**Kick-off: vertical take-off fixed-wing mapping drone**

A rental firm that serves surveyors and quarries wants a battery-powered mapping drone that takes off and lands vertically and flies its survey lines on a wing. Its customers have no runway and little training. They will lift the aircraft by whatever they can grab, and land it hard.

**Needs**
- 150 aircraft a year.
- Span 2.5 m at most. Payload 2 kg.
- Take-off mass 11.6 kg with the firm's 0.6 kg camera, which makes 13 kg with the full payload.
- 2.5 hours in the air with that camera, at a survey speed of 80 km/h.
- Take-off and landing in 8 m/s of wind.
- Flight loads up to 3.8 g. Touchdown at 0.7 m/s on hard ground without damage.
- The camera bay's underside stands at least 130 mm above the ground, clear of stubble.
- Rain protection IPX3.
- Taken apart, no piece is longer than 1.3 m, so that it fits a van's shelf.
- One person readies it in the field in 10 minutes, without tools.
- The firm's depot can change whatever strikes the ground first, with hand keys only.

**Must fit**
- The firm's chargers, for 12-cell lithium packs of 44 V nominal.
- Its camera: body 74 x 94 x 44 mm, four M3 threads at 62 x 70 mm, lens 52 mm in diameter, looking straight down.

**Cost**
The aim is a factory cost of 5,000 dollars without the camera. Tooling has to pay for itself at 150 a year.

**Our means**
We are a small aircraft maker with a machine shop, a laminating room, a joinery, printers and plastics forming. Outside suppliers do castings, mouldings, sheet metal, extrusions, springs, circuit boards and finishing.

**Design reasoning**

**What the brief comes down to**

The governing cases are hover with 2 kg on board, a 3.8 g pull-up, and a landing on one or two feet. My mass estimate, without wiring and glue, is 13.3 kg with the camera and 14.7 kg with full payload, over the target, so I size the structure for 14.7 kg.

**1. Four fixed lift rotors and a separate pusher**

- A tail-sitter needs no extra drive. But its 0.58 m² wing stands broadside to the wind at landing: 8 m/s gives about 27 N, a lean of some 12°.
- Tilting rotors save the pusher. But a 17 x 5.8 inch hover propeller would need 22.2 / 0.147 m = 151 rev/s, or 9,050 rpm, just to keep pace with 80 km/h. At 230 rpm per volt, the lift motors reach only 10,120 on 44 V even without load, which leaves little thrust. Tilt joints would also wear in rental use.
- So the lift rotors stop in cruise, and an 18 x 12 inch pusher drives the aircraft.

**2. Pack and wing set by 2.5 hours at 80 km/h**

- I estimate 8 A in cruise and 50 A in hover. That is 20 Ah plus 3.3 Ah for four minutes of hover; with a fifth in reserve, 29 Ah. I take a 30 Ah pack of 5.1 kg.
- At 14.7 kg and a lift coefficient of 1.3, the wing stalls near 64 km/h.
- The pack lies in the nose between two stops, so it always returns to the same balance.

**3. Rotors on booms through the wing**

- Each wing holds an 18 mm boom at its own height, with a plug-in arm at each end.
- Four rotors of 60 N lift 240 N against 144 N of weight. The front pair carries 53% of it, or 38 N each. At 1.4 N·m for 60 N that takes 0.9 N·m, against 0.8 continuous and 1.4 peak.
- The rotors lean 4° outward. In hover this adds about 36 N x sin 4° x 0.4 m = 1 N·m of yaw per rotor to the 0.8 N·m of propeller drag, which helps in wind.
- The boom sees 60 N x 350 mm = 21 N·m at its rear saddle, or 84 MPa.
- A carbon arm would save about 15 g. I use 7075 tube, 25 x 23.4 mm, because the speed controller bonded inside sheds its heat into it. It bears 60 N x 203 mm / 357 mm³ = 34 MPa.

**4. Formed skins on a flat-cut skeleton**

- The aircraft has 13 thin shells, so 1,950 a year. Hand-laid laminate is lighter, but each shell occupies a mould and a laminator. Injection tools over a metre long don't pay at this volume.
- The cost aim decides for ASA sheet, formed hot over a tool and routed. The price is mass.
- Walls are 1.2 mm on the pod, 1.05 on the tailplane and 0.7 on the wing. The half shells part at their middle planes and lean off the seam, so they leave the tool.
- Bare 0.7 mm ASA would buckle, so nine foam stringers a side divide each wing's skins into narrow strips.
- Frames, ribs and trays are laser-cut birch plywood that locates itself by tabs and half laps.

**5. A load path that bypasses the skins**

- Two bought carbon strips, 12 x 1 mm, cap each plywood spar. Where they leave the sleeve's box, 189 N x 412 mm = 78 N·m over 33 mm of depth gives about 200 MPa.
- The main joiner, 20 x 16 mm carbon, takes 238 N x 479 mm = 114 N·m at the root, or 246 MPa.
- Plywood hangers hang the pod's main frame on the joiner's sleeve. The wing-root fairings are drawn thin in forming and are not relied on.

**6. Joints that a customer can't get wrong**

- Wings slide on two joiners. Only the main one places the wing fore and aft; the rear sleeve is oval. A sprung pin drops into a tongue on the wing. The tongue is clamped once at the factory, with the wing home.
- Each arm is held by a ring nut with an O-ring that resists shaking. Couplings for the two directions of rotation are keyed half a turn apart, so an arm at a wrong corner hangs its motor down.
- One thumb screw holds the tail, two hold the tailplane. Propellers stay on their arms.

**7. Three feet, one of them the fin**

- The fin hangs below the tail boom and ends in a skid, which saves a rear leg. Bonded to the fin, a worn skid would cost a change of the whole tail. So two M3 screws hold it to a block bonded in the fin's end; their heads lie nearly 3 mm above the ground.
- The front legs are flat 7075 springs, 4 x 28 mm. At 0.7 m/s, with the rotors still carrying the weight, each foot takes 0.7 m/s x √(7.35 kg x 15 N/mm) = 232 N. I take 250 N, at which the leg bears 250 N x cos 53° x 177 mm / 75 mm³ = 355 MPa, against a yield of about 500.
- The milled yoke that carries them is bolted through a pad, which plywood keelsons tie to three frames.

**8. The pusher's heat in a plastic tail**

- The motor bears on a vented ring of phenolic laminate, which slows its heat on the way to the bond; how warm that gets in a long cruise has to be measured. Three 8 mm inlets feed it air.
- An aluminium plate carries the motor and comes out backwards with it after two screws.
- Cruise takes 352 W. Even at 4,400 rpm that is 0.76 N·m, within the motor's continuous 1 N·m.

**9. Control surfaces**

- Ailerons, elevator and rudder are machined from cedar, on bought pinned hinges.
- The elevator needs about 0.16 N·m at 20° and 80 km/h, taking a hinge coefficient of 0.4. Its servo gives 0.35 continuous and 0.7 peak through equal 19 mm arms.

**10. Wiring**

- All drives at peak draw 4 x 35 + 42 = 182 A, so plug and main fuse are 200 A. Every drive and servo has its own fuse on the power board.
- Floating plugs at the wing roots and keyed plugs in the arms connect as the parts slide home.
- The pusher's phases run twisted along the keel, away from the compass.

**How it is made**

- Formed and routed ASA: all shells and hatches.
- Laser-cut: plywood, foam and flat aluminium parts.
- Turned: spigots, sockets, ring nuts, motor plate, pitot bush. Milled: yoke, lock bars, motor cups, phenolic ring.
- Sawn and drilled tube: booms, and arms with a turned lead-in.
- Printed ASA: tail joint, leg pad, feet, skid and its block. Printed resin: small bosses, hinges, servo frames.
- Bought: motors, propellers, controllers, servos, electronics, battery, carbon tubes and strips, plugs, fasteners.

**Order of assembly**

1. Bond frames, keelsons, trays and sleeves; set them in the left pod shell, lay the wiring and close the right shell. Bolt on the yoke and the legs.
2. Build the tail round its frame, firewall, spigot and skid block, and screw on the skid; build the tailplane on its spar.
3. Build each wing's skeleton on its spar, lay it in the lower skin and close the upper one.
4. Hinge the surfaces and connect the pushrods.
5. Fit the wings and set their locks.
6. Build the arms and plug them in; fit propellers, camera, hatches and battery.

For service, the power board comes out through the top hatch, together with the battery plug, once both red leads are unbolted at the main fuse and the other leads unplugged; the camera lowers on its cradle through the belly, and an arm is changed with its controller.

**Check against the brief**

- Span: met, 2,500 mm.
- Mass: missed. Estimated 13.3 kg with the camera, 14.7 with 2 kg, before wiring and glue; the formed skins are the main cause. A pack of less than 20 Ah would restore 13 kg, at the cost of endurance. At the same currents it leaves less than (20 Ah x 0.8 - 3.3 Ah) / 8 A = 1.6 hours. It also takes 1.7 kg away 262 mm ahead of the centre of gravity, which moves back by 1.7 kg x 262 mm / 11.6 kg = 38 mm, onto the neutral point; pack and equipment would have to move forward to keep the aircraft stable. So I ask the firm: may the aircraft weigh more than 14.7 kg, or may it fly for less time?
- Payload 2 kg: missed for continuous hover, as the front motors run at 0.9 N·m against 0.8. Short hovers are to be tested. The lift motors must be a size stronger, with more than 0.9 N·m continuous; how much more has to be worked out with wiring and glue weighed, and they add mass themselves. The model below doesn't have them yet, which holds up its release.
- 2.5 hours, 80 km/h, 8 m/s of wind: to be tested.
- 3.8 g: stresses as above; to be tested. The makers' limits for strips and joiner are still needed, and the glued joints have to be worked out.
- 0.7 m/s touchdown: the legs are calculated as above; to be tested. The fin has no spring, so the load on skid, fin and tail joint must be worked out first.
- Camera bay's height: met, 150 mm under the rear hatch screw. The pusher's tip passes only 28 mm above the ground, so it must stay stopped there. The autopilot must block its drive until the vertical climb has ended, and again before the vertical descent begins; the model doesn't show that interlock yet.
- IPX3: to be tested. Hatch seals, gaskets and a hooded outlet serve it. The belly hatch's gap, the opening round the pusher's controller and the tail's air inlets stay open. The inlets face sideways, above the rudder's servo: they need a hood and the fin a drain, both still missing from the model.
- Longest piece: met, 1,180 mm, the pod with its pitot tube.
- Field assembly without tools: met, as long as the camera stays in its bay; its cradle needs a hex key. Ten minutes: to be tested.
- Depot repair: met. A leg has two screws, the skid two, an arm one ring nut, the tail one thumb screw.
- Lifting by any part: not shown. Wing tips, tailplane and tail joint have to be calculated for it.
- 44 V packs and the camera's mounting: met, with 12 cells, and screws at 62 x 70 mm round a 58 mm opening for the lens.
- Cost: not costed, nor is it shown that the tooling pays. Parts, hours and forming tools have to be priced at 150 a year. Formed skins, flat-cut frames and bought carbon sections serve it.

design.py (build123d, millimetres) builds the pieces and their assembly, and ends with product, the parts list, where each made piece names the folder of its shop programs. Its other words: bodies: what moves as one, the first standing still; joins: how the copies of a body hold; joints: a tree, each at 0 in the pose drawn; stops: copies that meet at the end of a range; loops: pins that close a linkage; cables: drawn only; order: each copy with the way it comes from, and how far; show: about six seconds of the product at work; yearly: how many are made in a year; spec: the ratings, loads, sizes and flows of such a product; drives: what moves each axis; tools: tool points with their payload; balances: it walks, flies, swims or balances. Part 1 of 4:

FILE: design.py
import math
from bisect import bisect
from functools import cache
from itertools import accumulate

from build123d import *

# FDG23 Pro quadplane. Aircraft frame: x forward, y to the left wing, z up, zero at the wing root's leading edge.

PITCH, DATUM_HEIGHT = 2, 310.5  # nose up on the ground, and the datum above the floor
STANCE = Pos(0, 0, DATUM_HEIGHT) * Rot(0, -PITCH, 0)
SEAM, BOND = 0.08, 0.1  # half of the bond line between two shells; bond line between a frame and its skin
PASTE, SNUG, LAND = 0.42, 0.17, 5  # in the tail unit pieces are bedded in paste, and narrow lands set that bond line
HULL_WALL, FOIL_WALL, WING_WALL, FAIRING_WALL, TIP_EXTRA = 1.2, 1.05, 0.7, 0.75, 0.25
RIDGE_WALL = 0.65  # where the sheet is drawn over a ridge of the tool
EDGE = 0.45  # half of a trailing edge's thickness
PLY, HEAVY_PLY, GLUE = 3, 4, 0.05
TAPE_W, TAPE_T, LINER_T, RIB_NOSE = 20, 0.25, 0.35, 12  # glass tape behind the seams, carbon braid in the tail boom; ribs stop short of the tape
GASKET_T, GASKET_GAP, NOSE_SEAL, LIP_PRESS = 3, 2, (1.4, 3), 0.3  # foam is squeezed by a third
LOW = (Align.CENTER, Align.CENTER, Align.MIN)
HIGH = (Align.CENTER, Align.CENTER, Align.MAX)

# Hull rows: x, half width, bottom, widest line, top, fullness above, fullness below
TAIL_END, TAIL_JOINT, NOSE, NOSE_Z, THRUST_Z = -1140, -735, 377, -76, -12
POD = (
    (TAIL_JOINT, 30, -63, -30, 3, 2.4, 2.4), (-660, 29, -65, -33, -3, 2.3, 2.3), (-600, 31, -69, -35, -4, 2.3, 2.3), (-540, 37, -80, -38, -3, 2.3, 2.3),
    (-480, 49, -102, -41, 9, 2.4, 2.3), (-400, 68, -130, -45, 20, 2.6, 2.5), (-300, 87, -140, -48, 33, 2.9, 3.0), (-200, 93, -141, -50, 41, 3.0, 3.1),
    (-90, 93, -141, -52, 46, 3.0, 3.1), (20, 93, -141, -54, 44, 2.8, 3.1), (120, 93, -143, -57, 37, 2.7, 3.2), (200, 91, -144, -62, 25, 2.6, 3.2),
    (280, 80, -138, -69, 2, 2.4, 2.6), (330, 61, -124, -73, -20, 2.2, 2.2), (364, 35, -104, -75, -46, 2.0, 2.0), (NOSE, 11, NOSE_Z - 11, NOSE_Z, NOSE_Z + 11, 2.0, 2.0))
TAIL = (
    (TAIL_END, 30, THRUST_Z - 30, THRUST_Z, THRUST_Z + 30, 2.0, 2.0), (-1112, 31, -47, -13, 24, 2.1, 2.1), (-1072, 33, -55, -15, 47, 3.0, 2.2), (-1005, 34, -63, -19, 52, 3.2, 2.2),
    (-964, 34, -65, -23, 47, 3.1, 2.2), (-920, 33, -65, -27, 11, 2.6, 2.2), (-860, 32, -65, -30, 1, 3.0, 2.3), (-790, 31, -64, -30, 1, 3.0, 2.4), POD[0])

# Panels lie with x forward, y along the span and z across their thickness. Rows: y, leading edge, trailing edge, height above, depth below
ROOT, DIHEDRAL, ROOT_GAP = 125, 2.6, 0.3
WING = (
    (0, 0, -303, 26, 13.5), (175, -12, -297, 23.5, 12), (325, -25, -291.5, 21.5, 11), (475, -38, -286, 19.5, 10.2), (655, -57, -280, 17, 9.2),
    (775, -74, -276, 15, 8.4), (875, -93, -272.5, 13, 7.4), (975, -119, -269, 10.6, 6.2), (1025, -139, -267.5, 9, 5.3), (1075, -167, -265.5, 6.8, 4.2),
    (1105, -197, -264.5, 4.6, 3), (1126, -234, -264, 2.2, 2))
# The wing's root on the pod. Rows: y, how far its fillet has grown, leading edge, trailing edge
STUB = ((-85, 18, 11, -372), (-67, 15.5, 10, -350), (-51, 11.5, 8, -329), (-37, 7.3, 5.5, -315), (-24, 3.8, 3, -308), (-12, 1.5, 1, -304), (0, 0, 0, -303))
STUB_EDGE, STUB_THINNING = 1.8, 0.85  # the sheet is drawn thinner there
STAB_Z = 50
STAB_HALF = ((0, -945, -1145, 9.5, 9.5), (60, -953, -1145, 9.2, 9.2), (200, -980, -1145, 7.8, 7.8), (340, -1006, -1145, 6.2, 6.2), (372, -1016, -1145, 5.2, 5.2),
             (390, -1033, -1145, 3.6, 3.6), (399, -1062, -1145, 2, 2))
STAB = (*((-r[0], *r[1:]) for r in STAB_HALF[:0:-1]), *STAB_HALF)
FIN = ((35, -890, -1108, 17, 17), (60, -908, -1110, 13, 13), (85, -921, -1112.3, 11, 11), (170, -959, -1119.7, 9.5, 9.5), (250, -995, -1126.6, 8, 8), (266, -1003, -1128, 7, 7))

WALLS = {WING: WING_WALL, STAB: FOIL_WALL, FIN: HULL_WALL}

ON_WING = Pos(0, ROOT, 0) * Rot(DIHEDRAL, 0, 0)  # the left wing's frame; the right one is its mirror image
ON_STAB = Pos(0, 0, STAB_Z)
ON_SIDE = Rot(-90, 0, 0)  # frame of the hull's shells and of the fin: y down, z to the left
ALONG_X, ALONG_Y = Rot(0, 90, 0), Rot(-90, 0, 0)  # turn a round piece's z that way
ACROSS = Plane.YZ.location  # a flat frame stands across the hull, and grows forward
UPRIGHT = Rot(90, 0, 0)  # a rib stands along the chord, and grows toward the root

# Pod frames, by their rear faces; trays, by their undersides
NOSE_FRAME, LEG_FRAME, HATCH_FRAME, MAIN_FRAME, KEEL_FRAME, REAR_FRAME, AFT_FRAME = 288, 181, 0, -97, -317, -346, -470
FORMER_X, TAIL_FRAME, FIREWALL = NOSE_FRAME - 11, -992, -1121
FIREWALL_T, FIREWALL_FLATS, MOTOR_PLATE_D, PLATE_PLAY, PLATE_CENTRE_D, PLATE_WAYS = 6, 58, 44, 0.06, 14, (16.5, 8)
VENT_D, VENT_R, VENT_STEP, INLET_D, INLETS, INLET_Z = 4, 27, 16, 8, (-1069, -1083, -1097), -28  # the cruise motor's air
BATTERY_TRAY_Z, BATTERY_TRAY_W, AVIONICS_Z, AVIONICS_W = -115, 146, -24, 140
TAB_W, TAB_Y, LIMBER_D = 20, 35, 8
KEELSON_Y, KEELSON_TENON, KEELSON_TENON_Z, KEELSON_LAP = 42, 6, -121, 5  # its outer face; tenons in the frames; half lap with the legs' frame
HANGER_Y, HANGER, HANGER_TENON, HANGER_TENONS = 72, (35, 64), 14, (-21, 7)  # its outer face; length and height; tenons in the main frame
# Seam tapes: first x, last x, on the spine (1) or the keel (-1)
HULL_TAPES = {"Nose keel tape": (292, 360, -1), "Nose spine tape": (292, 360, 1), "Front keel tape": (212, 287, -1), "Middle keel tape": (5, 154, -1),
              "Aft keel tape": (-466, -347, -1), "Aft spine tape": (-466, -347, 1)}
# The battery sets the balance: 142 behind the datum, which is 38 ahead of the neutral point and 25 ahead of the rotors' centre
BATTERY, BATTERY_X, STRAP_X, STRAP_W, STRAP_T = (235, 130, 95), 120, (82, 158), 20, 1.2
STOP, STOP_PLAY, POWER_PLUG, POWER_PLUG_X, FUSE, FUSE_X = (12, 100, 8), 0.5, (22, 26, 12), 46, (22, 60, 18), -78
BOARD, BOARD_CORNER, BOARD_X, BOARD_T, BOARD_HOLES, STANDOFF = (86, 134), 4, -143, 2, (74, 122), 10
# On the board: the battery's leads, XT60 sockets for the five drivers, and the row of plugs for servos, autopilot and camera
BATTERY_PADS, BATTERY_LEAD_HOLE, CRUISE_SOCKET, LIFT_SOCKETS, XT60_PITCH, XT60_HOLE = (33, 19), 5, (33, 44), (13, 60), 7.2, 4.5
PLUG_ROW, AILERON_PLUG_Y, TAIL_PLUG_Y, PILOT_PLUG_Y, CAMERA_PLUG_Y = -33, 38, 28, 11, -11
AUTOPILOT, AUTOPILOT_X, PAD_T = (94, 44, 30), -255, 4
RADIO, RADIO_AT, RECEIVER, RECEIVER_AT = (57, 32, 13), (-265, 48), (46, 26, 13), (-265, -48)
CRUISE_DRIVER, CRUISE_DRIVER_X, DRIVER_WINDOW, DRIVER_LEADS, DRIVER_LEAD_D = (36, 84, 30), -40, (42, 90, 6), 33, 14
FIN_PITCH, FIN_GAP, FIN_DEPTH, TIE_Y, TIE_W, TIE_T = 7, 5, 12, 14, 4.6, 1.2
SENSOR, SENSOR_Z = (10, 24, 18), -112

# Hatches, each in a frame of its own on the plane of its rim
NOSE_HATCH, NOSE_HATCH_L, NOSE_GAP, NOSE_CORNER = Pos(12, 0, 6) * Rot(0, 7, 0), 272, 0.9, 3
TOP_HATCH, TOP_OUTLINE = Pos(0, 0, 37.5) * Rot(0, -5, 0), ((-100, 76), (-265, 74), (-338, 54))
BELLY_HATCH, BELLY_OUTLINE = Pos(0, 0, -126) * Rot(180, 0, 0), ((-103, 50), (-310, 50))
HATCH_GAP, HATCH_CORNER, HATCH_DRAFT = 0.9, 9, 0.022
CATCH, CATCH_REACH, BOSS_D = (34, 14, 14), 26, 9
LATCH_Y = 60
# Latches: x, y, the catch's face, the wing screw's seat
NOSE_LATCH = (HATCH_FRAME + HEAVY_PLY + CATCH_REACH, LATCH_Y, 19, 33)
TOP_LATCH = (REAR_FRAME + HEAVY_PLY + CATCH_REACH, 0, 7, 33)
BELLY_LATCHES = ((MAIN_FRAME - CATCH_REACH, 0, -125.6, -142), (KEEL_FRAME + PLY + CATCH_REACH, 0, -125.6, -142))
LATCH_RIVETS = ((-8, 0), (6, 7), (6, -7))
HINGE_AT, HINGE_W, HINGE_L, HINGE_OPEN = (-100, 51, 47.5), 14, 20, 110
CORD_EYE, CORD_ANCHOR = (TOP_LATCH[0] + 8, 12), (-212, -62)  # x and z in the top boss; x and y in the tray
CAMERA, CAMERA_X, CAMERA_Z, LENS_D, CAMERA_HOLES = (74, 94, 44), -205, -100, 52, (62, 70)
BUFFER, BUFFER_STUD = 10, 5  # rubber buffers under the camera
CRADLE_W, CRADLE_Z, CRADLE_Y = 92, CAMERA_Z - BUFFER, 32  # its upper face, and its brackets
CRADLE_SCREWS = [(x, side * CRADLE_Y) for x, *_ in BELLY_LATCHES for side in (1, -1)]
WINDOW_D, WINDOW_T, WINDOW_Z = 58, 1.5, -137
BUTTON_X, LAMP_X, LED_X, BUTTON_D, LAMP_D, LED_D, BUTTON_PLATE_Z = -69, -86, -37, 8, 6, 3, 39
AERIAL_X, AERIAL_FOOT_Z, AERIAL_L, AERIAL_HOLE = -396, 31, 198, 9
COWL = ((-546, 8), (-538, 13), (-531, 10), (-523, 14), (-515, 10), (-507, 12), (-498, 6), (-488, 1.5))  # x, and how far its folds stand off the hull
OUTLET_X, OUTLET_D, OUTLET_W, COWL_HEM, COWL_WALL = -524, 16, 26, -38, 1.6
GNSS, GNSS_X, GNSS_SEAT, GNSS_Z, GNSS_SCREWS = (42, 33, 11), -817, (74, 46), 2.5, (62, 30)
GNSS_BOSS_D, LID_T = 5, 1
PITOT_D, PITOT_OUT, BUSH_D, BUSH = 6, 68, 10, (12, 19, 0.8, 11, 3)  # the bush: shank, flange, its rim, its tip, its height

# Tail joint and tailplane seat
COUPLING_D, COUPLING_L, COUPLING_Z, TAIL_SCREW_X, TAIL_SCREW_Z = 46, 34, -30, TAIL_JOINT + 18, -59
SHOULDER_D, TAIL_KEY, SERVO_PLUG = 50, (5, 2), (24, 4, 8)
POD_LINER, TAIL_LINER = (TAIL_JOINT + COUPLING_L + 4.2, AFT_FRAME - 1), (-905, TAIL_JOINT - 24)
SADDLE_CUT, SADDLE_FLOOR, STAB_SCREWS, STAB_BOSS, STAB_LEAD = 37, 27, (-1071, -998), (40, 60.5), (-1040, 16)
STAB_LANDS, WEB_LANDS = (-1040, -1057), ((12, 24), (346, 200), (680, 24))  # on the ribs; on the web, with their lengths
STAB_SPAR_X, STAB_SPAR_D, STAB_SPAR_L, STAB_RIBS = -1013, 8, 520, (150, 255)
SKID_TOP, SKID_SCREWS, SKID_SEAT, SKID_BLOCK = -FIN[-1][0] - 0.12, (-1025, -1061), 3, (58, 12)  # its upper face; the heads' seats lie that far below; length and height of its block

# Wing structure
JOINERS = ((-80, 11, 20, 16), (-185, 9.3, 10, 8))  # x, z, outside, bore
SLEEVE_L, POD_SLEEVE_L, JOINER_L, SLEEVE_PLAY, SLEEVE_FLOAT = 168, 244, 580, 0.1, 2
RIBS = (HEAVY_PLY + GASKET_GAP - ROOT_GAP, 168, 309, 344, 483, 650, 810, 988)  # outer faces
SPAR_X, SPAR_SWEEP, SPAR_CAP, SPAR_CAP_L, TENON, TENON_Z = -86.4, 4.4, (12, 1), 1000, (5, 20), 6  # the web's rear face at the root
BOX_CAP_X, BOX_CAP_W = -96, 30
CAP_LIFT = (0.22, 50)  # height and reach: the lower cap rises to the boom, clear of the creases beside its fairing
# Stringers: the rear face's x at the first y, first y, last y, sweep
STRINGERS = {"Inner nose stringer": (-40, 20, 304, 5), "Inner middle stringer": (-124, 20, 304, 4), "Short stringer": (-172, 20, 265, 0), "Inner rear stringer": (-210, 20, 304, 0),
             "Inner edge stringer": (-247, 20, 304, 0), "Outer nose stringer": (-67, 346, 806, 5.8), "Outer middle stringer": (-154, 346, 984, 2.8),
             "Outer rear stringer": (-199, 346, 984, 1.2), "Outer edge stringer": (-247, 346, 479, 0)}
STRINGER_T, STRINGER_LAP = 8, 5
RIB_WINDOWS = (((-24, -58), (-200, -238)), ((-139, -160),), ((-154, -182),), ((-160, -184),), ((-166, -188),), ((-173, -193),), (), ())  # front and back of each
WING_TAPES, STAB_TAPE, FIN_TAPE = ((7, 308), (342, 1040)), (-340, 340), (85, 260)  # first and last y
PLUG, PLUG_X, PLUG_Z, PLUG_GAP, PLUG_POLES, GASKET_RIM = (36, 14, 12), -143, 1, 1, (13.5, 4.5), 4
LOCK_X, LOCK_Y, LOCK_Z, LOCK_T, LOCK_W, LOCK_BLOCK_T, LOCK_PLAY, LOCK_FLOAT = -118, -12, 14, 4, 16, 5, 0.5, 0.75
LATCH_THREAD, LATCH_D, LATCH_H, LATCH_PIN, KNOB = 6, 8, 7, 4, (12, 6)  # the index plunger
BAR, BAR_X, BAR_Y, BAR_PITCH = (44, 9, 13), -151, RIBS[0] + 6, 13

# Booms and arms. An arm's frame stands on the end of the boom's fairing, x outward
BOOM_Y, FAIRING_R, FAIRING = 325, 14.5, (-313, -21)
BOOM_D, BOOM_BORE, BOOM_BACK, BOOM_PORT_D, BOOM_SADDLES = 18, 15.6, 14, 12, (-78, -218)
BOOM_L, BOOM_PORT_X, BOOM_PINS, PIN_D = FAIRING[1] - FAIRING[0] - 2 * BOOM_BACK, sum(FAIRING) / 2, 40, 2.5  # two pins, that far each way from the port, clock it in its ribs
ARM_D, ARM_BORE, ARM_REACH, CANT, TUBE_BOND = 25, 23.4, 255, 4, 0.3  # the bond takes up the scatter of drawn tube
SOCKET_IN, SOCKET_OUT, SOCKET_D, SOCKET_BORE, RELIEF_W = 50, 13, 27.3, 20.05, 2.5
SOCKET_LAND, SOCKET_FLOOR, LAP_D, SOCKET_PIN_Z = 7.5, -5.5, 21.5, -32
CONNECTOR_L, CONNECTOR_SEAT, CONTACT_R, CONTACT_L, CONNECTOR_PINS = 14, 8, 3.8, 6, (-10, 0)  # stations of the pins that place socket and plug
NUT_THREAD, NUT_PITCH, NUT_D, NUT_NECK, NUT_L, NUT_BAND, NUT_FROM, FLUTES, FLUTE_D, FLUTE_R = 30, 1.5, 36, 31, 32, (5, 22), 0.5, 12, 6, 20
RING_CORD, RING_Z, GROOVE_D, GROOVE_W = 1.5, 27.5, 27.4, 2  # O-ring 25 x 1.5, squeezed by a fifth
LEAD_IN_L, LEAD_IN_ANGLE, LEAD_IN_TIP_R, LEAD_IN_CREST_R = 1.5, 15, 0.2, 2  # on the arm's root, for the O-ring, to ISO 3601-2
LEAD_IN_D = ARM_D - 2 * LEAD_IN_L * math.tan(math.radians(LEAD_IN_ANGLE))
SPIGOT_NOSE, SPIGOT_NOSE_D, FLANGE_D, FLANGE_T, SHANK_D, SPIGOT_SHANK, SPIGOT_BORE, SHANK_BORE = 18, 19.97, 28, 6, ARM_BORE - TUBE_BOND, 33, 16, 19
KEY_R, KEY_DEPTH, KEY_L = 12, 4.8, 12
CUP_D, CUP_H, CUP_WALL, CUP_DECK, CUP_NECK, CUP_SHANK, CUP_FLARE = 54, 26, 1.2, 3, 46, 20, (-15, 62)
CUP_CENTRE_D, CUP_LEAD, CUP_POCKET = 12, (-19, 8), (-25, 31)
TUBE_FROM, TUBE_TO = SOCKET_OUT + FLANGE_T, ARM_REACH - CUP_NECK
ARM_SCREWS, DRIVER_X, DRIVER_L = (44, TUBE_TO - CUP_SHANK / 2), 84, 72
# Motors: diameter, height to the propeller's seat, stator diameter, base thickness, screw circle, screw
LIFT_MOTOR, CRUISE_MOTOR = (55, 30, 48, 5, 25, 3), (50, 62, 42, 7, 30, 4)
PROP_D, PUSHER_D, HUB_T, PUSHER_HUB_T, PROP_HOLES, CAP_D, CAP_T = 432, 457, 7, 12, 12, 20, 2
# Blade rows for a 16 inch propeller, which are scaled to each size: radius, chord, twist, thickness, place of the leading edge
BLADE = ((8, 13, 0, 5, 6.5), (24, 19, 9, 5, 9.5), (42, 31, 18, 4.4, 13), (64, 43, 18, 4, 16), (95, 40, 13.5, 3.4, 16), (135, 32, 10, 2.6, 14), (175, 23, 7.5, 1.9, 11), (197, 17, 6.5, 1.4, 8), (203, 10, 6, 1, 3))
PROP_ANGLES, PUSHER_ANGLE = (26, -84, -44, -78), 13  # left front, left rear, right front, right rear

# Control surfaces: panel, hinge frame, length, the horn's station, hinges' stations, trailing edge at both ends, slopes above and below
HINGE_GAP, END_GAP, HORN_R, ROD_L, ROD_CUT, HORN_STUDS, HINGE_SHANK = 3, 1.5, 19, 55, 35, (-7, -19), 11
AILERON = (WING, Pos(-234, 487, 1.2), 496, 233, (35, 270, 455), (-51.6, -34.7), (0.153, 0.084))
ELEVATOR = (STAB, Pos(-1100, -346, 0), 692, 396, (40, 250, 442, 652), (-45, -45), (0.098, 0.098))
RUDDER = (FIN, Pos(-1068.5, 88, 0) * Rot(0, 0, 5), 156, 18, (45, 135), (-44, -44), (0.114, 0.114))
CLEVIS_L, CLEVIS_W = 15, 6
BAY, BAY_AT, BAY_POSTS, BAY_TOP, SERVO_LUGS, SERVO_LUG_Y, SERVO_LUG_T = (44, 50), (-8, 16), (37, 43), 4.5, (-25.7, 9.7), 19, 1.5  # from the servo's shaft

# Legs. A leg's frame stands inside the pod, in the plane of the leg's outer face: x forward, y down the leg, z outward
LEG_X, LEG_TOP, LEG_ANGLE = LEG_FRAME + HEAVY_PLY / 2, (35, -120), 53
LEG_W, LEG_LAP, LEG_T, LEG_L, LEG_TIP_W, LEG_SCREWS = 28, 26, 4, 194, 20, (14, 58)
YOKE_Z, YOKE_T, YOKE_ARM, YOKE_REACH, YOKE_BEND, YOKE_SCREWS = -144.5, 6, 5, 70, 8.5, (16, 60)
LEG_PAD, LEG_PAD_Z, LEG_BOSS, RAIL, NUT_SUNK = (56, 92), YOKE_Z + 10.4, (29, 77, 5), (3, 10), 2.5


def mirrored(place, own="Y", thickness=0):
    """The place on the right side for a piece that is symmetric along its own X, Y or Z."""
    plane = Plane(place)
    flip = lambda v: Vector(v.X, -v.Y, v.Z)
    return Plane(flip(plane.origin + plane.z_dir * thickness), flip(plane.x_dir) * (-1 if own == "X" else 1), flip(plane.z_dir) * (-1 if own == "Z" else 1)).location


def both(place, own="Y", thickness=0):
    return [place, mirrored(place, own, thickness)]


def moved(place, x, y=0, z=0):
    return (place * Pos(x, y, z)).position


# ---------------------------------------------------------------- outer shapes


def between(rows, at):
    """The row at that station, on curves that pass through the given rows and never overshoot them."""
    steps = [b[0] - a[0] for a, b in zip(rows, rows[1:])]
    rates = [[(v - u) / h for u, v in zip(a, b)] for a, b, h in zip(rows, rows[1:], steps)]
    inner = ([3 * (g + h) * p * q / ((2 * h + g) * q + (h + 2 * g) * p) if p * q > 0 else 0 for p, q in zip(a, b)] for a, b, g, h in zip(rates, rates[1:], steps, steps[1:]))
    slopes = [rates[0], *inner, rates[-1]]
    k = min(max(bisect([r[0] for r in rows], at) - 1, 0), len(steps) - 1)
    t, h = (at - rows[k][0]) / steps[k], steps[k]
    return [(1 + 2 * t) * (1 - t) ** 2 * a + t * (1 - t) ** 2 * h * p + t * t * (3 - 2 * t) * b + t * t * (t - 1) * h * q for a, b, p, q in zip(rows[k], rows[k + 1], slopes[k], slopes[k + 1])]


def rate(rows, at):
    return [b - a for a, b in zip(between(rows, at - 0.5), between(rows, at + 0.5))]


def stations(rows, count, first, last, weight):
    """Stations for a loft, closer together where the outline changes fast."""
    fine = [first + (last - first) * k / 300 for k in range(301)]
    run = [0, *accumulate((b - a) * math.hypot(1, weight * rate(rows, (a + b) / 2)[1]) for a, b in zip(fine, fine[1:]))]
    spots = [(min(bisect(run, s := run[-1] * k / (count - 1)), 300), s) for k in range(count)]
    return [fine[i - 1] + (fine[i] - fine[i - 1]) * (s - run[i - 1]) / (run[i] - run[i - 1]) for i, s in spots]


def closed(curve, *corners):
    points = [curve @ 1, *corners, curve @ 0]
    return Wire([curve, *(Edge.make_line(a, b) for a, b in zip(points, points[1:]))])


def hull_curve(rows, x, wall, foot):
    """The left half of the hull's section at x, from keel to spine, in the side frame; it leans off the seam by the mould's draft."""
    _, half, low, mid, high, above, below = between(rows, x)
    inset = [wall * math.hypot(1, s) for s in rate(rows, x)]
    half, low, high, fine = half - inset[1], low + inset[2], high - inset[4], []
    for k in range(201):
        turn = math.pi * (k / 200 - 0.5)
        reach, power = (high - mid, above) if k > 100 else (low - mid, below)
        out = abs(math.cos(turn)) ** (2 / power) if 0 < k < 200 else 0
        fine.append(Vector(x, -mid - reach * abs(math.sin(turn)) ** (2 / power) * (1 - 0.02 * half * out / abs(reach)), foot + (half - foot) * out))
    run = [0, *accumulate((b - a).length for a, b in zip(fine, fine[1:]))]
    spots = [(bisect(run, s := run[-1] * k / 12) - 1, s) for k in range(1, 12)]
    points = [fine[0], *(fine[i] + (fine[i + 1] - fine[i]) * ((s - run[i]) / (run[i + 1] - run[i])) for i, s in spots), fine[-1]]
    return Edge.make_spline(points, [Vector(0, -0.02, way) * (run[-1] / 12) for way in (1, -1)], parameters=list(range(13)), scale=False)


def hull_ring(rows, x, wall):
    left = ON_SIDE * hull_curve(rows, x, wall, 0)
    return Wire([left, left.mirror(Plane.XZ)])


def hull_stations(rows, wall, past):
    last, past = rows[-1][0], 4 if rows is TAIL else past
    return stations(rows, 36 if rows is POD else 28, rows[0][0] - past, last - wall if last == NOSE else last + past, 3)


@cache
def hull(rows, wall=0.0, skirt=0):
    """The left half of pod or tail, in the side frame. With a wall: the room inside. With a skirt it runs on past the seam and the open ends."""
    curves = [hull_curve(rows, x, wall, -0.4 if wall else SEAM) for x in hull_stations(rows, wall, skirt)]
    return Solid.make_loft([closed(c, *(Vector((c @ t).X, (c @ t).Y, -skirt) for t in (1, 0) if skirt)) for c in curves])


@cache
def whole(rows, wall=0.0):
    """Both halves of pod or tail as one body."""
    return Solid.make_loft([hull_ring(rows, x, wall) for x in hull_stations(rows, wall, 4 * bool(wall))])


@cache
def crown(x, y):
    """The plane that touches the pod's upper skin there."""
    point, normal = max(whole(POD).find_intersection_points(Axis((x, y, 0), (0, 0, 1))), key=lambda hit: hit[0].Z)
    return Plane(point, z_dir=normal if normal.Z > 0 else -normal).location


def swell(u):
    """An aerofoil's thickness along its chord, 1 at its highest"""
    return 2.969 * math.sqrt(u) - 1.26 * u - 3.516 * u ** 2 + 2.843 * u ** 3 - 1.036 * u ** 4


def chord_ends(rows, y, wall):
    _, lead, trail, *_ = between(rows, y)
    return lead - wall * math.hypot(1, rate(rows, y)[1]), trail + wall


def skin_z(rows, x, y, side, wall=0.0):
    """Height of a panel's upper (side 1) or lower (side -1) skin; with a wall, of its inner face."""
    lead, trail = chord_ends(rows, y, wall)
    u, peak = min(max((lead - x) / (lead - trail), 0), 1), between(rows, y)[3 if side > 0 else 4]
    slope = peak * (swell(u + 0.0001) - swell(u)) / 0.0001 / (lead - trail)
    return side * (SEAM + (EDGE - SEAM) * u + peak * swell(u) - wall * max(math.hypot(1, slope) - (1 - 2 * u) * slope, 0.3))


def foil_curve(rows, y, side, wall):
    (lead, trail), peak = chord_ends(rows, y, wall), between(rows, y)[3 if side > 0 else 4]
    points = [Vector(x, y, skin_z(rows, x, y, side, wall)) for x in (lead + (trail - lead) * (k / 8) ** 2 for k in range(9))]
    return Edge.make_spline(points, [Vector(-0.02, 0, side) * (peak * 2.969 / 8), Vector(trail - lead, 0, -2.42 * side * peak) / 4], parameters=list(range(9)), scale=False)


@cache
def panel(rows, side, wall=0.0, skirt=0):
    """The half of a wing, tailplane or fin on that side of its chord plane. With a wall: the room inside. With a skirt it runs on past the seam and the root."""
    tip = wall + TIP_EXTRA if wall else 0
    first, sections = rows[0][0] + (tip if rows is STAB else -skirt), []
    for y in stations(rows, {WING: 26, STAB: 31, FIN: 10}[rows], first, rows[-1][0] + (skirt if rows is FIN else -tip), 4):
        curve = foil_curve(rows, y, side, wall)
        sections.append(closed(curve, *([Vector((curve @ t).X, y, -side * skirt) for t in (1, 0)] if skirt else [Vector((curve @ 1).X, y, side * SEAM)])))
    return Solid.make_loft(sections)


def stub_ends(y, wall):
    _, _, front, back = between(STUB, y)
    return front - wall, back + wall / STUB_THINNING * math.hypot(1, rate(STUB, y)[3])


def stub_z(x, y, side, wall=0.0):
    """Height of the wing's root on the pod, in the wing's frame."""
    grown, (front, back) = between(STUB, y)[1], stub_ends(y, wall)
    u = min(max((front - x) / (front - back), 0), 1)
    return side * ((WING[0][3 if side > 0 else 4] + grown) * swell(u) + (STUB_EDGE + 0.3 * grown) * u * u - wall * (u > 0) * (1 + 0.15 * u ** 4))


@cache
def stub(wall=0.0):
    """The left wing's root on the pod: the root section, which grows into a fillet toward the hull."""
    sections, drawn = [], STUB_THINNING * wall
    for y, *_ in STUB:
        halves, (front, back) = [], stub_ends(y, drawn)
        for side in (1, -1):
            chord = [front + (back - front) * (k / 8) ** 2 for k in range(9)]
            points = [Vector(x, y - wall * (y == 0) - ROOT_GAP, stub_z(x, y, side, drawn) * (k > 0)) for k, x in enumerate(chord)]
            halves.append(Edge.make_spline(points, [Vector(0, 0, 1.05 * points[1].Z), (points[-1] - points[-2]) * 1.07], parameters=list(range(9)), scale=False))
        sections.append(ON_WING * Wire([*halves, Edge.make_line(halves[0] @ 1, halves[1] @ 1)]))
    return Solid.make_loft(sections)


@cache
def deck(wall=0.0):
    """The pod with both wing roots."""
    return whole(POD, wall).fuse(stub(wall), stub(wall).mirror(Plane.XZ))


def fairing(side, wall=0.0, skirt=0):
    """The sleeve round the boom, on that side of the wing's chord plane."""
    radius, foot = FAIRING_R - wall, -0.5 if wall else SEAM
    with BuildPart() as sleeve:
        with BuildSketch(Plane.YZ.offset(FAIRING[0] - 2 * skirt)):
            with BuildLine():
                half = math.sqrt(radius ** 2 - foot ** 2)
                arc = ThreePointArc((BOOM_Y - half, side * foot), (BOOM_Y, side * radius), (BOOM_Y + half, side * foot))
                Polyline(arc @ 0, *([(BOOM_Y - half, -side * skirt), (BOOM_Y + half, -side * skirt)] if skirt else []), arc @ 1)
            make_face()
        extrude(amount=FAIRING[1] - FAIRING[0] + 4 * skirt)
    return sleeve.part


def rounded(width, height, radius, place=Location()):
    with BuildSketch() as sketch:
        with Locations(place):
            RectangleRounded(width, height, radius)
    return sketch.faces()[0]


def disc(diameter, place=Location()):
    return place * Face(Wire.make_circle(diameter / 2))


def prism(face, low, high):
    """A face that lies in XY, drawn out from one height to another."""
    return Solid.extrude(Pos(0, 0, low) * face, (0, 0, high - low))


def bore(at, along, diameter, depth, blind=False):
    """The room that a drill leaves."""
    plane = Plane(at, z_dir=along)
    hole = Solid.make_cylinder(diameter / 2, depth, plane)
    return hole.fuse(Solid.make_cone(diameter / 2, 0, 0.3 * diameter, plane.offset(depth))) if blind else hole


def mirror_of(part, plane):
    with BuildPart() as other:
        add(part)
        mirror(about=plane, mode=Mode.REPLACE)
    return other.part


def turned(profile):
    """A piece turned about z, from its (diameter, z) outline."""
    with BuildPart() as piece:
        with BuildSketch(Plane.XZ):
            Polygon(*[(d / 2, z) for d, z in profile], align=None)
        revolve(axis=Axis.Z)
    return piece.part


def block(size, corner=2):
    with BuildPart() as case:
        with BuildSketch():
            RectangleRounded(*size[:2], corner)
        extrude(amount=size[2])
    return case.part


def tube(outside, inside, length):
    with BuildPart() as piece:
        with BuildSketch():
            Circle(outside / 2)
            Circle(inside / 2, mode=Mode.SUBTRACT)
        extrude(amount=length)
    return piece.part


# ---------------------------------------------------------------- pod and hatches


def hatch_outline(outline, inset=0.0, place=Location()):
    """A hatch's plan with round corners, seen in the frame `place`, where it meets the skin."""
    half = [(x - inset * (k == 0) + inset * (k == len(outline) - 1), y - inset) for k, (x, y) in enumerate(outline)]
    if place != Location():
        half = [(moved(place.inverse(), x, 0, between(POD, x)[4] - 4).X, y) for x, y in half]
    with BuildSketch() as plan:
        Polygon(*half, *[(x, -y) for x, y in half[::-1]], align=None)
        fillet(plan.vertices(), HATCH_CORNER - inset)
    return plan.faces()[0]


def nose_opening():
    """The battery bay's mouth, in the side frame."""
    return rounded(NOSE_HATCH_L, 70, NOSE_CORNER, ON_SIDE.inverse() * NOSE_HATCH * Pos(NOSE_HATCH_L / 2, 0, 35) * ON_SIDE)


def root_windows():
    """Ways for joiners, plug and lock plate through the wing's root, in the side frame."""
    at = lambda x, z: Pos(x, -z)
    return [*(disc(d + 0.6, at(x, z)) for x, z, d, _ in JOINERS), rounded(PLUG[0] + 2, PLUG[2] + 2, 2.5, at(PLUG_X, PLUG_Z)), rounded(LOCK_W + 3, LOCK_T + 2.5, 2.1, at(LOCK_X, LOCK_Z + LOCK_T / 2 - 0.5))]


def pod_windows(upward):
    """Openings in plan, each with the height down to which (or up to which) it is cut."""
    if upward:
        return [(hatch_outline(TOP_OUTLINE), 5)]
    return [(hatch_outline(BELLY_OUTLINE), -125), (rounded(*(size + 0.6 for size in LEG_BOSS), Pos(LEG_X, 0)), -130), (rounded(*DRIVER_WINDOW, Pos(CRUISE_DRIVER_X, 0)), -130)]


def pod_holes():
    """Drilled in the left half: mouth, way, diameter, depth."""
    spine = [*panel_fittings(), (AERIAL_X, AERIAL_HOLE), (OUTLET_X, OUTLET_D)]
    return [*(((x, 0, between(POD, x)[4] + 2), (0, 0, -1), d + 0.1 * (d < 10), 8) for x, d in spine),
            (moved(ON_WING, LOCK_X, LOCK_Y, 30), Plane(ON_WING).z_dir * -1, LATCH_D + 0.1, 8), ((NOSE + 1, 0, NOSE_Z), (-1, 0, 0), BUSH_D + 0.1, 5), ((TAIL_SCREW_X, 0, -66), (0, 0, 1), 9, 6)]


@cache
def make_pod_left():
    side = ON_SIDE.inverse()
    with BuildPart() as shell:
        add([hull(POD), side * stub()])
        add(hull(POD, HULL_WALL, 4).fuse(side * stub(HULL_WALL)), mode=Mode.SUBTRACT)
        add((side * stub(RIDGE_WALL / STUB_THINNING)).split(Plane.XZ.offset(-2), Keep.BOTTOM) & hull(POD, RIDGE_WALL, 4), mode=Mode.SUBTRACT)
        add([prism(nose_opening(), -5, 100), *(prism(face, ROOT - 5, ROOT + 5) for face in root_windows())], mode=Mode.SUBTRACT)
        add([side * prism(face, z, z + (60 if upward else -60)) for upward in (True, False) for face, z in pod_windows(upward)], mode=Mode.SUBTRACT)
        add([side * bore(*hole) for hole in pod_holes()], mode=Mode.SUBTRACT)
    return shell.part


def make_pod_right():
    return mirror_of(make_pod_left(), Plane.XY)


def lining(rows, first, last, thickness, width=200, low=-200):
    """A layer that is bonded inside pod or tail between two stations."""
    with BuildPart() as layer:
        with Locations((first, 0, low)):
            Box(last - first, width, 400, align=(Align.MIN, Align.CENTER, Align.MIN))
        add(whole(rows, HULL_WALL + BOND), mode=Mode.INTERSECT)
        add(whole(rows, HULL_WALL + BOND + thickness), mode=Mode.SUBTRACT)
    return layer.part


def make_hull_tape(name):
    """Cured in the left shell with half its width standing out, so that the right shell closes over it as on a joggle"""
    first, last, side = HULL_TAPES[name]
    with BuildPart() as tape:
        add(lining(POD, first, last, TAPE_T, TAPE_W, NOSE_Z if side > 0 else NOSE_Z - 400))
        if first < AERIAL_X < last and side > 0:
            add(bore((AERIAL_X, 0, 0), (0, 0, 1), AERIAL_HOLE + 1, 30), mode=Mode.SUBTRACT)
    return tape.part


def make_pod_liner():
    """Stiffens the tail boom, and laps both its seams"""
    with BuildPart() as liner:
        add(lining(POD, *POD_LINER, LINER_T))
        add(bore((OUTLET_X, 0, -20), (0, 0, 1), OUTLET_D + 1, 30), mode=Mode.SUBTRACT)
    return liner.part


def latch_holes(latch, rivets):
    """Through a hatch: the latch boss, and the screws round it."""
    x, y, catch, seat = latch
    places = [crown(x + dx, y + dy) for dx, dy in rivets]
    return [((x, y, seat + math.copysign(2, seat)), (0, 0, -math.copysign(1, seat)), BOSS_D + 0.2, 13), *((moved(p, 0, 0, 1), -Plane(p).z_dir, 2.4, 3.5) for p in places)]


def nose_hatch_holes():
    left = latch_holes(NOSE_LATCH, LATCH_RIVETS)
    flip = lambda v: Vector(Vector(v).X, -Vector(v).Y, Vector(v).Z)
    return [*left, *((flip(at), flip(way), d, depth) for at, way, d, depth in left)]


def make_nose_hatch():
    own = NOSE_HATCH.inverse()
    with BuildPart() as hatch:
        with Locations((NOSE_HATCH_L / 2, 0, NOSE_GAP)):
            Box(NOSE_HATCH_L - 2 * NOSE_GAP, 220, 70, align=LOW)
        add(own * whole(POD), mode=Mode.INTERSECT)
        add(own * whole(POD, HULL_WALL), mode=Mode.SUBTRACT)
        add([own * bore(*hole) for hole in nose_hatch_holes()], mode=Mode.SUBTRACT)
    return hatch.part


def make_nose_seal():
    """Lies on the edge of the battery bay's mouth; the hatch's edge presses it"""
    own, (height, depth) = NOSE_HATCH.inverse(), NOSE_SEAL
    with BuildPart() as seal:
        with BuildSketch(Plane.XZ):
            with Locations((NOSE_HATCH_L / 2, 35)):
                RectangleRounded(NOSE_HATCH_L, 70, NOSE_CORNER)
            with Locations((NOSE_HATCH_L / 2, 35 + height)):
                RectangleRounded(NOSE_HATCH_L - 2 * height, 70, NOSE_CORNER - height, mode=Mode.SUBTRACT)
        extrude(amount=110, both=True)
        add(own * whole(POD, 0.3), mode=Mode.INTERSECT)
        add(own * whole(POD, depth), mode=Mode.SUBTRACT)
    return seal.part


def hatch_sides(place, outline, wall, below):
    plans = [Pos(0, 0, z) * hatch_outline(outline, HATCH_GAP + wall + HATCH_DRAFT * z, place if place is TOP_HATCH else Location()).outer_wire() for z in (-below, 40)]
    return Solid.make_loft(plans, ruled=True)


def make_top_seal():
    """A sprung lip round the hatch's rim, which wipes the opening's edge."""
    with BuildPart() as seal:
        add(prism(hatch_outline(TOP_OUTLINE, -LIP_PRESS), 5, 50))
        add(Pos(0, 0, -0.2) * deck(), mode=Mode.INTERSECT)
        add([Pos(0, 0, -3.5) * deck(), TOP_HATCH * hatch_sides(TOP_HATCH, TOP_OUTLINE, 0.0, 30)], mode=Mode.SUBTRACT)
    return seal.part


def hatch_body(place, outline, wall, below):
    """A hatch with its turned-down rim, solid; with a wall, the room under it."""
    return hatch_sides(place, outline, wall, below) & (place.inverse() * (deck(wall) if place is TOP_HATCH else whole(POD, wall)))


def lipped_hatch(place, outline, holes, windows=()):
    with BuildPart() as hatch:
        add(hatch_body(place, outline, 0.0, 0))
        add(hatch_body(place, outline, HULL_WALL, 1), mode=Mode.SUBTRACT)
        add([*(place.inverse() * bore(*hole) for hole in holes), *(prism(face, 2, 30) for face in windows)], mode=Mode.SUBTRACT)
    return hatch.part


def make_top_hatch():
    return lipped_hatch(TOP_HATCH, TOP_OUTLINE, latch_holes(TOP_LATCH, LATCH_RIVETS[1:]))


def lens_port():
    return disc(LENS_D, Pos(CAMERA_X, 0))


def belly_hatch_holes():
    return [hole for latch in BELLY_LATCHES for hole in latch_holes(latch, ())]


def make_belly_hatch():
    """The gap round it lets cooling air in and water out"""
    return lipped_hatch(BELLY_HATCH, BELLY_OUTLINE, belly_hatch_holes(), [lens_port()])


@cache
def make_latch_boss(latch, rivets=()):
    """Carries a hatch on its catch, and gives the wing screw a flat seat."""
    x, y, catch, seat = latch
    low, high = sorted((catch, seat))
    with BuildPart() as boss:
        with Locations((x, y, low)):
            Cylinder(12.5 if rivets else 8, high - low + 6 * bool(rivets), align=LOW)
        add(whole(POD, HULL_WALL + SNUG), mode=Mode.INTERSECT)
        with Locations((x, y, low)):
            Cylinder(BOSS_D / 2, high - low, align=LOW)
            Cylinder(1.7, high - low, align=LOW, mode=Mode.SUBTRACT)
        for dx, dy in rivets:
            place = crown(x + dx, y + dy)
            add(bore(place.position, -Plane(place).z_dir, 1.8, 9), mode=Mode.SUBTRACT)
        if latch == TOP_LATCH:
            add(bore((CORD_EYE[0], -15, CORD_EYE[1]), (0, 1, 0), 2, 30), mode=Mode.SUBTRACT)
    return boss.part


def make_right_nose_boss():
    return mirror_of(make_latch_boss(NOSE_LATCH, LATCH_RIVETS), Plane.XZ)


def make_catch():
    """Bonded to a frame; its top face takes an M3 insert."""
    with BuildPart() as catch:
        with BuildSketch(Plane.XZ):
            Polygon((0, 0), (CATCH[0], 0), (CATCH[0], -6), (CATCH_REACH - 6, -6), (0, -CATCH[2]), align=None)
        extrude(amount=CATCH[1] / 2, both=True)
        with Locations((CATCH_REACH, 0, 0)):
            Cylinder(2, 20, mode=Mode.SUBTRACT)
    return catch.part


@cache
def make_hinge_leaf(way):
    """Left hinge of the top hatch: way 1 is the fork on the pod, -1 the leaf on the hatch. Their ramps meet when the hatch is open."""
    x, y, z = HINGE_AT
    ramp = math.radians(90 - HINGE_OPEN / 2)
    outline = [(0, 0), (6 * math.cos(ramp), 6 * math.sin(ramp)), (HINGE_L, -3), (HINGE_L, -16), (3.2, -16), (3.2, -2)]
    with BuildPart() as leaf:
        with BuildSketch(Plane.XZ.offset(-y)):
            with Locations((x, z)):
                Polygon(*[(way * u, v) for u, v in outline[::-way]], align=None)
                Circle(3)
        extrude(amount=HINGE_W / 2, both=True)
        with Locations(*[Pos(x, y + dy, z) * ALONG_Y for dy in ((0,) if way > 0 else (-5.3, 5.3))]):
            Cylinder(3.8, 6.2 if way > 0 else 5, mode=Mode.SUBTRACT)
        with Locations(Pos(x, y, z) * ALONG_Y):
            Cylinder(1.02 if way > 0 else 1.12, HINGE_W, mode=Mode.SUBTRACT)
        add(Pos(0, 0, 0.05) * deck(), mode=Mode.SUBTRACT)
    return leaf.part


def make_right_hinge_leaf(way):
    return mirror_of(make_hinge_leaf(way), Plane.XZ)


def make_camera_cradle():
    """Screwed to brackets on two frames; the camera stands on it on rubber buffers, and comes out with it through the belly hatch"""
    (front, _), _, (back, _), _ = CRADLE_SCREWS
    ends = [rounded(2 * CATCH[1] + 8, CATCH[1] + 6, 4, Pos(x + math.copysign(6, x - CAMERA_X), 0)) for x in (front, back)]
    holes = [*(disc(3.2, Pos(*at)) for at in CRADLE_SCREWS), *(disc(3.2, Pos(CAMERA_X, 0) * place) for place in GridLocations(*CAMERA_HOLES, 2, 2))]
    return plate(rounded(front - back + 16, CRADLE_W, 8, Pos((front + back) / 2, 0)), HEAVY_PLY, [disc(LENS_D + 6, Pos(CAMERA_X, 0)), *ends, *holes])


def make_window_ring():
    """Holds the glass in the belly hatch"""
    with BuildPart() as ring:
        with Locations((CAMERA_X, 0, WINDOW_Z + 3)):
            Cylinder(WINDOW_D / 2 + 3, 10, align=HIGH)
            Cylinder(WINDOW_D / 2 + 0.15, 3, align=HIGH, mode=Mode.SUBTRACT)
            Cylinder(LENS_D / 2, 10, align=HIGH, mode=Mode.SUBTRACT)
        add(whole(POD, HULL_WALL + SNUG), mode=Mode.INTERSECT)
    return ring.part


def make_aerial_foot():
    with BuildPart() as foot:
        with Locations((AERIAL_X, 0, AERIAL_FOOT_Z)):
            Cylinder(7.5, 14, align=HIGH)
        chamfer(foot.edges().group_by(Axis.Z)[-1], 1.5)
        add(Pos(0, 0, 0.05) * whole(POD), mode=Mode.SUBTRACT)
        with Locations((AERIAL_X, 0, AERIAL_FOOT_Z)):
            Cylinder(AERIAL_HOLE / 2, 16, align=HIGH)
            Cylinder(3.2, 16, align=HIGH, mode=Mode.SUBTRACT)  # SMA bulkhead socket, 1/4-36
    return foot.part


def panel_fittings():
    return (BUTTON_X, BUTTON_D), (LAMP_X, LAMP_D), (LED_X, LED_D)


def make_button_plate():
    """Backs the seam where button, buzzer and lamp pass through it"""
    with BuildPart() as backing:
        with BuildSketch(Plane.XY.offset(BUTTON_PLATE_Z)):
            with Locations(((LAMP_X + LED_X) / 2, 0)):
                SlotOverall(LED_X - LAMP_X + 13, 22)
            for x, diameter in panel_fittings():
                with Locations((x, 0)):
                    Circle(diameter / 2 + 0.05, mode=Mode.SUBTRACT)
        extrude(amount=10)
        add(whole(POD, HULL_WALL + BOND), mode=Mode.INTERSECT)
    return backing.part


def cowl_body(wall=0):
    """With a wall: the room inside, which ends short of the last fold."""
    with BuildPart() as body:
        for k, (x, off) in enumerate(COWL[:-1] if wall else COWL):
            _, half, _, mid, high, *_ = between(POD, x)
            with BuildSketch(Plane.YZ.offset(x + wall * (k == 0))):
                with Locations((0, mid)):
                    Ellipse(half + 2 + 0.3 * off - wall, high - mid + 2 + off - wall)
        loft(ruled=True)
        split(bisect_by=Plane.XY.offset(COWL_HEM + 2 * wall))
        if wall:
            Box(2000, OUTLET_W + 2 * wall, 200, mode=Mode.SUBTRACT)
    return body.part


def make_outlet_cowl():
    """The folded grey hood behind the wing. It keeps rain out of the cooling air's outlet; its flanks are hollow."""
    with BuildPart() as cowl:
        add(cowl_body())
        add(cowl_body(COWL_WALL), mode=Mode.SUBTRACT)
        with Locations((COWL[0][0] - 1, 0, -8)):
            Box(OUTLET_X + OUTLET_D / 2 + 2 - COWL[0][0], OUTLET_W, 12, align=(Align.MIN, Align.CENTER, Align.MIN), mode=Mode.SUBTRACT)
        add(whole(POD, -0.06), mode=Mode.SUBTRACT)
    return cowl.part


def make_outlet_filter():
    return block((24, OUTLET_W, 6), 3)


def make_pitot_bush():
    length, flange, rim, tip, height = BUSH
    return turned([(PITOT_D + 0.1, height), (tip, height), (flange, rim), (flange, 0), (BUSH_D, 0), (BUSH_D, 0.5 - length), (BUSH_D - 1, -length), (PITOT_D + 0.1, -length)])


# ---------------------------------------------------------------- frames and trays


@cache
def frame_face(rows, x, bond=BOND):
    """The room inside the hull at x, less a bond line, as a face with y across and z up."""
    cut = whole(rows, HULL_WALL + bond) & Face.make_rect(400, 400, Plane.YZ.offset(x))
    return (Pos(x, 0, 0) * ACROSS).inverse() * cut.faces()[0]


def tab_slots(z, ys=(-TAB_Y, TAB_Y)):
    return [Pos(y, z + PLY / 2) * Face.make_rect(TAB_W + 0.2, PLY + 0.2) for y in ys]


def limber(x):
    """A notch at the keel, through which water runs to the belly hatch."""
    return disc(LIMBER_D, Pos(0, between(POD, x)[2] + HULL_WALL))


def keelson_slots(low, high):
    return [Pos(side * (KEELSON_Y - HEAVY_PLY / 2), (low + high) / 2) * Face.make_rect(HEAVY_PLY + 0.2, high - low + 0.2) for side in (1, -1)]


def keelson_mortises():
    return keelson_slots(KEELSON_TENON_Z - KEELSON_TENON / 2, KEELSON_TENON_Z + KEELSON_TENON / 2)


def plate(outline, thickness, windows=(), ears=()):
    with BuildPart() as piece:
        with BuildSketch():
            add([outline, *ears])
            for window in windows:
                add(window, mode=Mode.SUBTRACT)
        extrude(amount=thickness, dir=(0, 0, 1))
    return piece.part


def clipped(face, low, high):
    return (face & Pos(0, (low + high) / 2) * Face.make_rect(400, high - low)).faces()[0]


def lands(face, spots, width=LAND):
    """Narrow strips of a face, across its x at those places."""
    return [strip for x in spots for strip in (face & Pos(x, 0) * Face.make_rect(width, 600)).faces()]


def hatch_pin():
    """Height of the pin that keeps the nose hatch's front end down."""
    return between(POD, NOSE_FRAME)[4] - 11


def make_nose_frame():
    return plate(frame_face(POD, NOSE_FRAME + PLY), PLY, [rounded(104, 62, 22, Pos(0, -64)), disc(3.8, Pos(0, hatch_pin() - 0.3)), *tab_slots(BATTERY_TRAY_Z, (-TAB_Y + 15, TAB_Y - 15)), *keelson_mortises()])

def make_hatch_former():
    return plate(clipped(frame_face(POD, FORMER_X + PLY), hatch_pin() - 8, 50), PLY, [disc(3.1, Pos(0, hatch_pin()))])


def leg_frame():
    """The left leg's frame."""
    return Pos(LEG_X, *LEG_TOP) * Rot(-LEG_ANGLE, 0, 0)


def make_leg_frame():
    """Stands on the legs' pad astride its rails and the keelsons, and carries the battery's tray."""
    seat = Pos(0, LEG_PAD_Z - 10) * Face.make_rect(LEG_PAD[1] + 4, 20)
    rails = [Pos(side * (KEELSON_Y - HEAVY_PLY / 2), LEG_PAD_Z) * Face.make_rect(HEAVY_PLY + 2 * RAIL[0] + 0.6, 2 * RAIL[1] + 0.4) for side in (1, -1)]
    return plate(clipped(frame_face(POD, LEG_FRAME + HEAVY_PLY), -160, BATTERY_TRAY_Z), HEAVY_PLY, [seat, *rails, *keelson_slots(LEG_PAD_Z, BATTERY_TRAY_Z - KEELSON_LAP)])


def make_keelson():
    """Runs from the hatch frame to the nose frame, between tray and floor, and takes the legs' pitching moment."""
    back, plane = HATCH_FRAME + HEAVY_PLY, Pos(0, KEELSON_Y, 0) * UPRIGHT
    cut = whole(POD, HULL_WALL + BOND) & plane * Pos((back + NOSE_FRAME) / 2, BATTERY_TRAY_Z - 20) * Face.make_rect(NOSE_FRAME - back, 40)
    seats = [Pos(LEG_X, LEG_PAD_Z - 10) * Face.make_rect(LEG_PAD[0] + 0.4, 20), Pos(LEG_X, BATTERY_TRAY_Z) * Face.make_rect(HEAVY_PLY + 0.2, 2 * KEELSON_LAP)]
    seats += [Pos(x, BATTERY_TRAY_Z) * Face.make_rect(STRAP_W + 4, 4) for x in STRAP_X]  # the battery's straps pass over it
    tenons = [Pos(x, KEELSON_TENON_Z) * Face.make_rect(2 * length, KEELSON_TENON) for x, length in ((back, HEAVY_PLY), (NOSE_FRAME, PLY))]
    return plate(plane.inverse() * cut.faces()[0], HEAVY_PLY, seats, tenons)


def make_hatch_frame():
    outline = frame_face(POD, HATCH_FRAME + HEAVY_PLY)
    with BuildSketch() as way:
        with Locations((0, BATTERY_TRAY_Z)):
            Rectangle(BATTERY_TRAY_W + 0.4, 120, align=(Align.CENTER, Align.MIN))
        fillet(way.vertices().group_by(Axis.Y)[-1], 14)
    return plate(outline, HEAVY_PLY, [way.faces()[0], rounded(76, 18, 8, Pos(0, 23)), limber(HATCH_FRAME), *keelson_mortises()])


def pod_rib_y():
    """The outer face of the rib in the pod's wing root, in the wing's frame."""
    return -ROOT_GAP - HULL_WALL - SNUG


def make_main_frame():
    """Reaches into both wing roots, up to their ribs."""
    corners = [moved(ON_WING, 0, y, z) for y, z in ((pod_rib_y() - HEAVY_PLY, -10), (pod_rib_y() - HEAVY_PLY, 22))]
    ears = Face(Wire.make_polygon([*((p.Y, p.Z) for p in corners), *((-p.Y, p.Z) for p in corners[::-1])]))
    windows = [rounded(130, 58, 18, Pos(0, -64)), rounded(112, 42, 14, Pos(0, 8)), *tab_slots(BATTERY_TRAY_Z), *tab_slots(AVIONICS_Z), limber(MAIN_FRAME),
               *(Pos(side * (HANGER_Y - HEAVY_PLY / 2), z) * Face.make_rect(HEAVY_PLY + 0.2, HANGER_TENON + 0.2) for side in (1, -1) for z in HANGER_TENONS)]
    return plate(frame_face(POD, MAIN_FRAME), HEAVY_PLY, windows, [ears])


def make_sleeve_hanger():
    """Hangs the main frame, and with it the pod, on the main joiner's sleeve."""
    (x, z, diameter, _), (length, height), back = JOINERS[0], HANGER, MAIN_FRAME + HEAVY_PLY
    top = z + diameter / 2 + 9
    with BuildSketch() as outline:
        Polygon((back, top - height), (back + 10, top - height), (back + length, z - 8), (back + length, top), (back, top), align=None)
        fillet(outline.vertices().group_by(Axis.X)[-1], 10)
    return plate(outline.faces()[0], HEAVY_PLY, [disc(diameter + 2.2, Pos(x, z))], [Pos(back, v) * Face.make_rect(2 * HEAVY_PLY, HANGER_TENON) for v in HANGER_TENONS])


def make_keel_frame():
    return plate(clipped(frame_face(POD, KEEL_FRAME), -160, CRADLE_Z + CATCH[2]), PLY, [limber(KEEL_FRAME)])


def make_rear_frame():
    windows = [*(rounded(44, 13, 6, Pos(y, -11)) for y in (30, -30)), rounded(110, 88, 34, Pos(0, -76)), *tab_slots(AVIONICS_Z), limber(REAR_FRAME)]
    return plate(frame_face(POD, REAR_FRAME), HEAVY_PLY, windows)


def make_aft_frame():
    return plate(frame_face(POD, AFT_FRAME), PLY, [rounded(62, 84, 28, Pos(0, -46)), limber(AFT_FRAME)])


def tabs(x, length, ys):
    return [Pos(x + length / 2 - math.copysign(1, length), y) * Face.make_rect(abs(length) + 2, TAB_W) for y in ys]


def make_battery_tray():
    back, half = MAIN_FRAME + HEAVY_PLY, BATTERY_TRAY_W / 2
    edge = [(back, half), (205, half), (NOSE_FRAME, 52)]
    outline = Face(Wire.make_polygon([*((x, -y) for x, y in edge), *edge[::-1]]))
    straps = [rounded(STRAP_W + 2, 3.2, 1, Pos(x, side * (BATTERY[1] / 2 + 0.6))) for x in STRAP_X for side in (1, -1)]
    windows = [rounded(length, 68, 12, Pos(x, 0)) for x, length in ((50, 72), (134, 72), (226, 58))]
    windows += [disc(DRIVER_LEAD_D, Pos(CRUISE_DRIVER_X, side * DRIVER_LEADS)) for side in (1, -1)]
    windows += [rounded(3, TIE_W + 1.4, 1, Pos(CRUISE_DRIVER_X + end * (CRUISE_DRIVER[0] / 2 + 0.6), side * TIE_Y)) for end in (1, -1) for side in (1, -1)]
    return plate(outline, PLY, [*straps, *windows], [*tabs(back, -HEAVY_PLY, (-TAB_Y, TAB_Y)), *tabs(NOSE_FRAME, PLY, (-TAB_Y + 15, TAB_Y - 15))])


def make_battery_stop():
    """One at each end of the battery, so that it always goes back to the same balance."""
    return block(STOP)


def board_screws():
    return [(BOARD_X + i * BOARD_HOLES[0] / 2, j * BOARD_HOLES[1] / 2) for i in (1, -1) for j in (1, -1)]


def make_avionics_tray():
    back = REAR_FRAME + HEAVY_PLY
    outline = Pos((MAIN_FRAME + back) / 2, 0) * Face.make_rect(MAIN_FRAME - back, AVIONICS_W)
    windows = [rounded(72, 90, 8, Pos(BOARD_X + 3, 0)), rounded(16, 104, 7, Pos(-195, 0)), rounded(22, 110, 8, Pos(-322, 0)), *(disc(3.4, Pos(*at)) for at in (*board_screws(), CORD_ANCHOR))]
    return plate(outline, PLY, windows, [*tabs(MAIN_FRAME, HEAVY_PLY, (-TAB_Y, TAB_Y)), *tabs(back, -HEAVY_PLY, (-TAB_Y, TAB_Y))])


def lift_sockets():
    """Left front, left rear, right front, right rear."""
    return [(end * LIFT_SOCKETS[0], side * LIFT_SOCKETS[1]) for side in (1, -1) for end in (1, -1)]


def make_power_board():
    leads = [disc(BATTERY_LEAD_HOLE, Pos(BATTERY_PADS[0], side * BATTERY_PADS[1])) for side in (1, -1)]
    sockets = [disc(XT60_HOLE, Pos(x + pole * XT60_PITCH / 2, y)) for x, y in (*lift_sockets(), CRUISE_SOCKET) for pole in (1, -1)]
    return plate(rounded(*BOARD, BOARD_CORNER), BOARD_T, [*leads, *sockets, *(disc(3.2, Pos(x - BOARD_X, y)) for x, y in board_screws())])


def make_autopilot_pad():
    return plate(rounded(*AUTOPILOT[:2], 4), PAD_T, [rounded(60, 18, 6)])


# ---------------------------------------------------------------- legs


def yoke_screws():
    return [(LEG_X + i * YOKE_SCREWS[0] / 2, j * YOKE_SCREWS[1] / 2) for i in (1, -1) for j in (1, -1)]


def make_leg_pad():
    """The hard point: bonded on the floor of the pod, with a keelson between each pair of rails. Its boss comes through the skin, and four M4 nuts sit in its top"""
    with BuildPart() as pad:
        add(prism(rounded(*LEG_PAD, 1, Pos(LEG_X, 0)), YOKE_Z, LEG_PAD_Z))
        add(whole(POD, HULL_WALL + BOND), mode=Mode.INTERSECT)
        add(prism(rounded(*LEG_BOSS, Pos(LEG_X, 0)), YOKE_Z, LEG_PAD_Z))
        with Locations(*[(LEG_X, side * (KEELSON_Y - HEAVY_PLY / 2), LEG_PAD_Z) for side in (1, -1)]):
            Box(LEG_PAD[0] - 2, HEAVY_PLY + 0.3 + 2 * RAIL[0], RAIL[1], align=LOW)
            Box(LEG_PAD[0], HEAVY_PLY + 0.3, RAIL[1], align=LOW, mode=Mode.SUBTRACT)
        with BuildSketch(Plane.XY.offset(LEG_PAD_Z)):
            with Locations(*yoke_screws()):
                RegularPolygon(3.65, 6, major_radius=False)
        extrude(amount=-NUT_SUNK, mode=Mode.SUBTRACT)
        with Locations(*[(x, y, YOKE_Z) for x, y in yoke_screws()]):
            Cylinder(2.25, 12, align=LOW, mode=Mode.SUBTRACT)
    return pad.part


def yoke_outline():
    """Seen from ahead: a bar under the belly, and an arm for each leg."""
    sin, cos = math.sin(math.radians(LEG_ANGLE)), math.cos(math.radians(LEG_ANGLE))
    reach = lambda z, out: (LEG_TOP[1] + out * cos - z) / sin
    half = [moved(leg_frame(), 0, s, out) for s, out in ((reach(YOKE_Z, YOKE_ARM), YOKE_ARM), (YOKE_REACH, YOKE_ARM), (YOKE_REACH, 0), (reach(YOKE_Z - YOKE_T, 0), 0))]
    with BuildSketch() as outline:
        Polygon(*[(-p.Y, p.Z) for p in half], *[(p.Y, p.Z) for p in half[::-1]], align=None)
        fillet(outline.vertices().sort_by(Axis.Y)[-4:], YOKE_BEND)
    return outline.faces()[0]
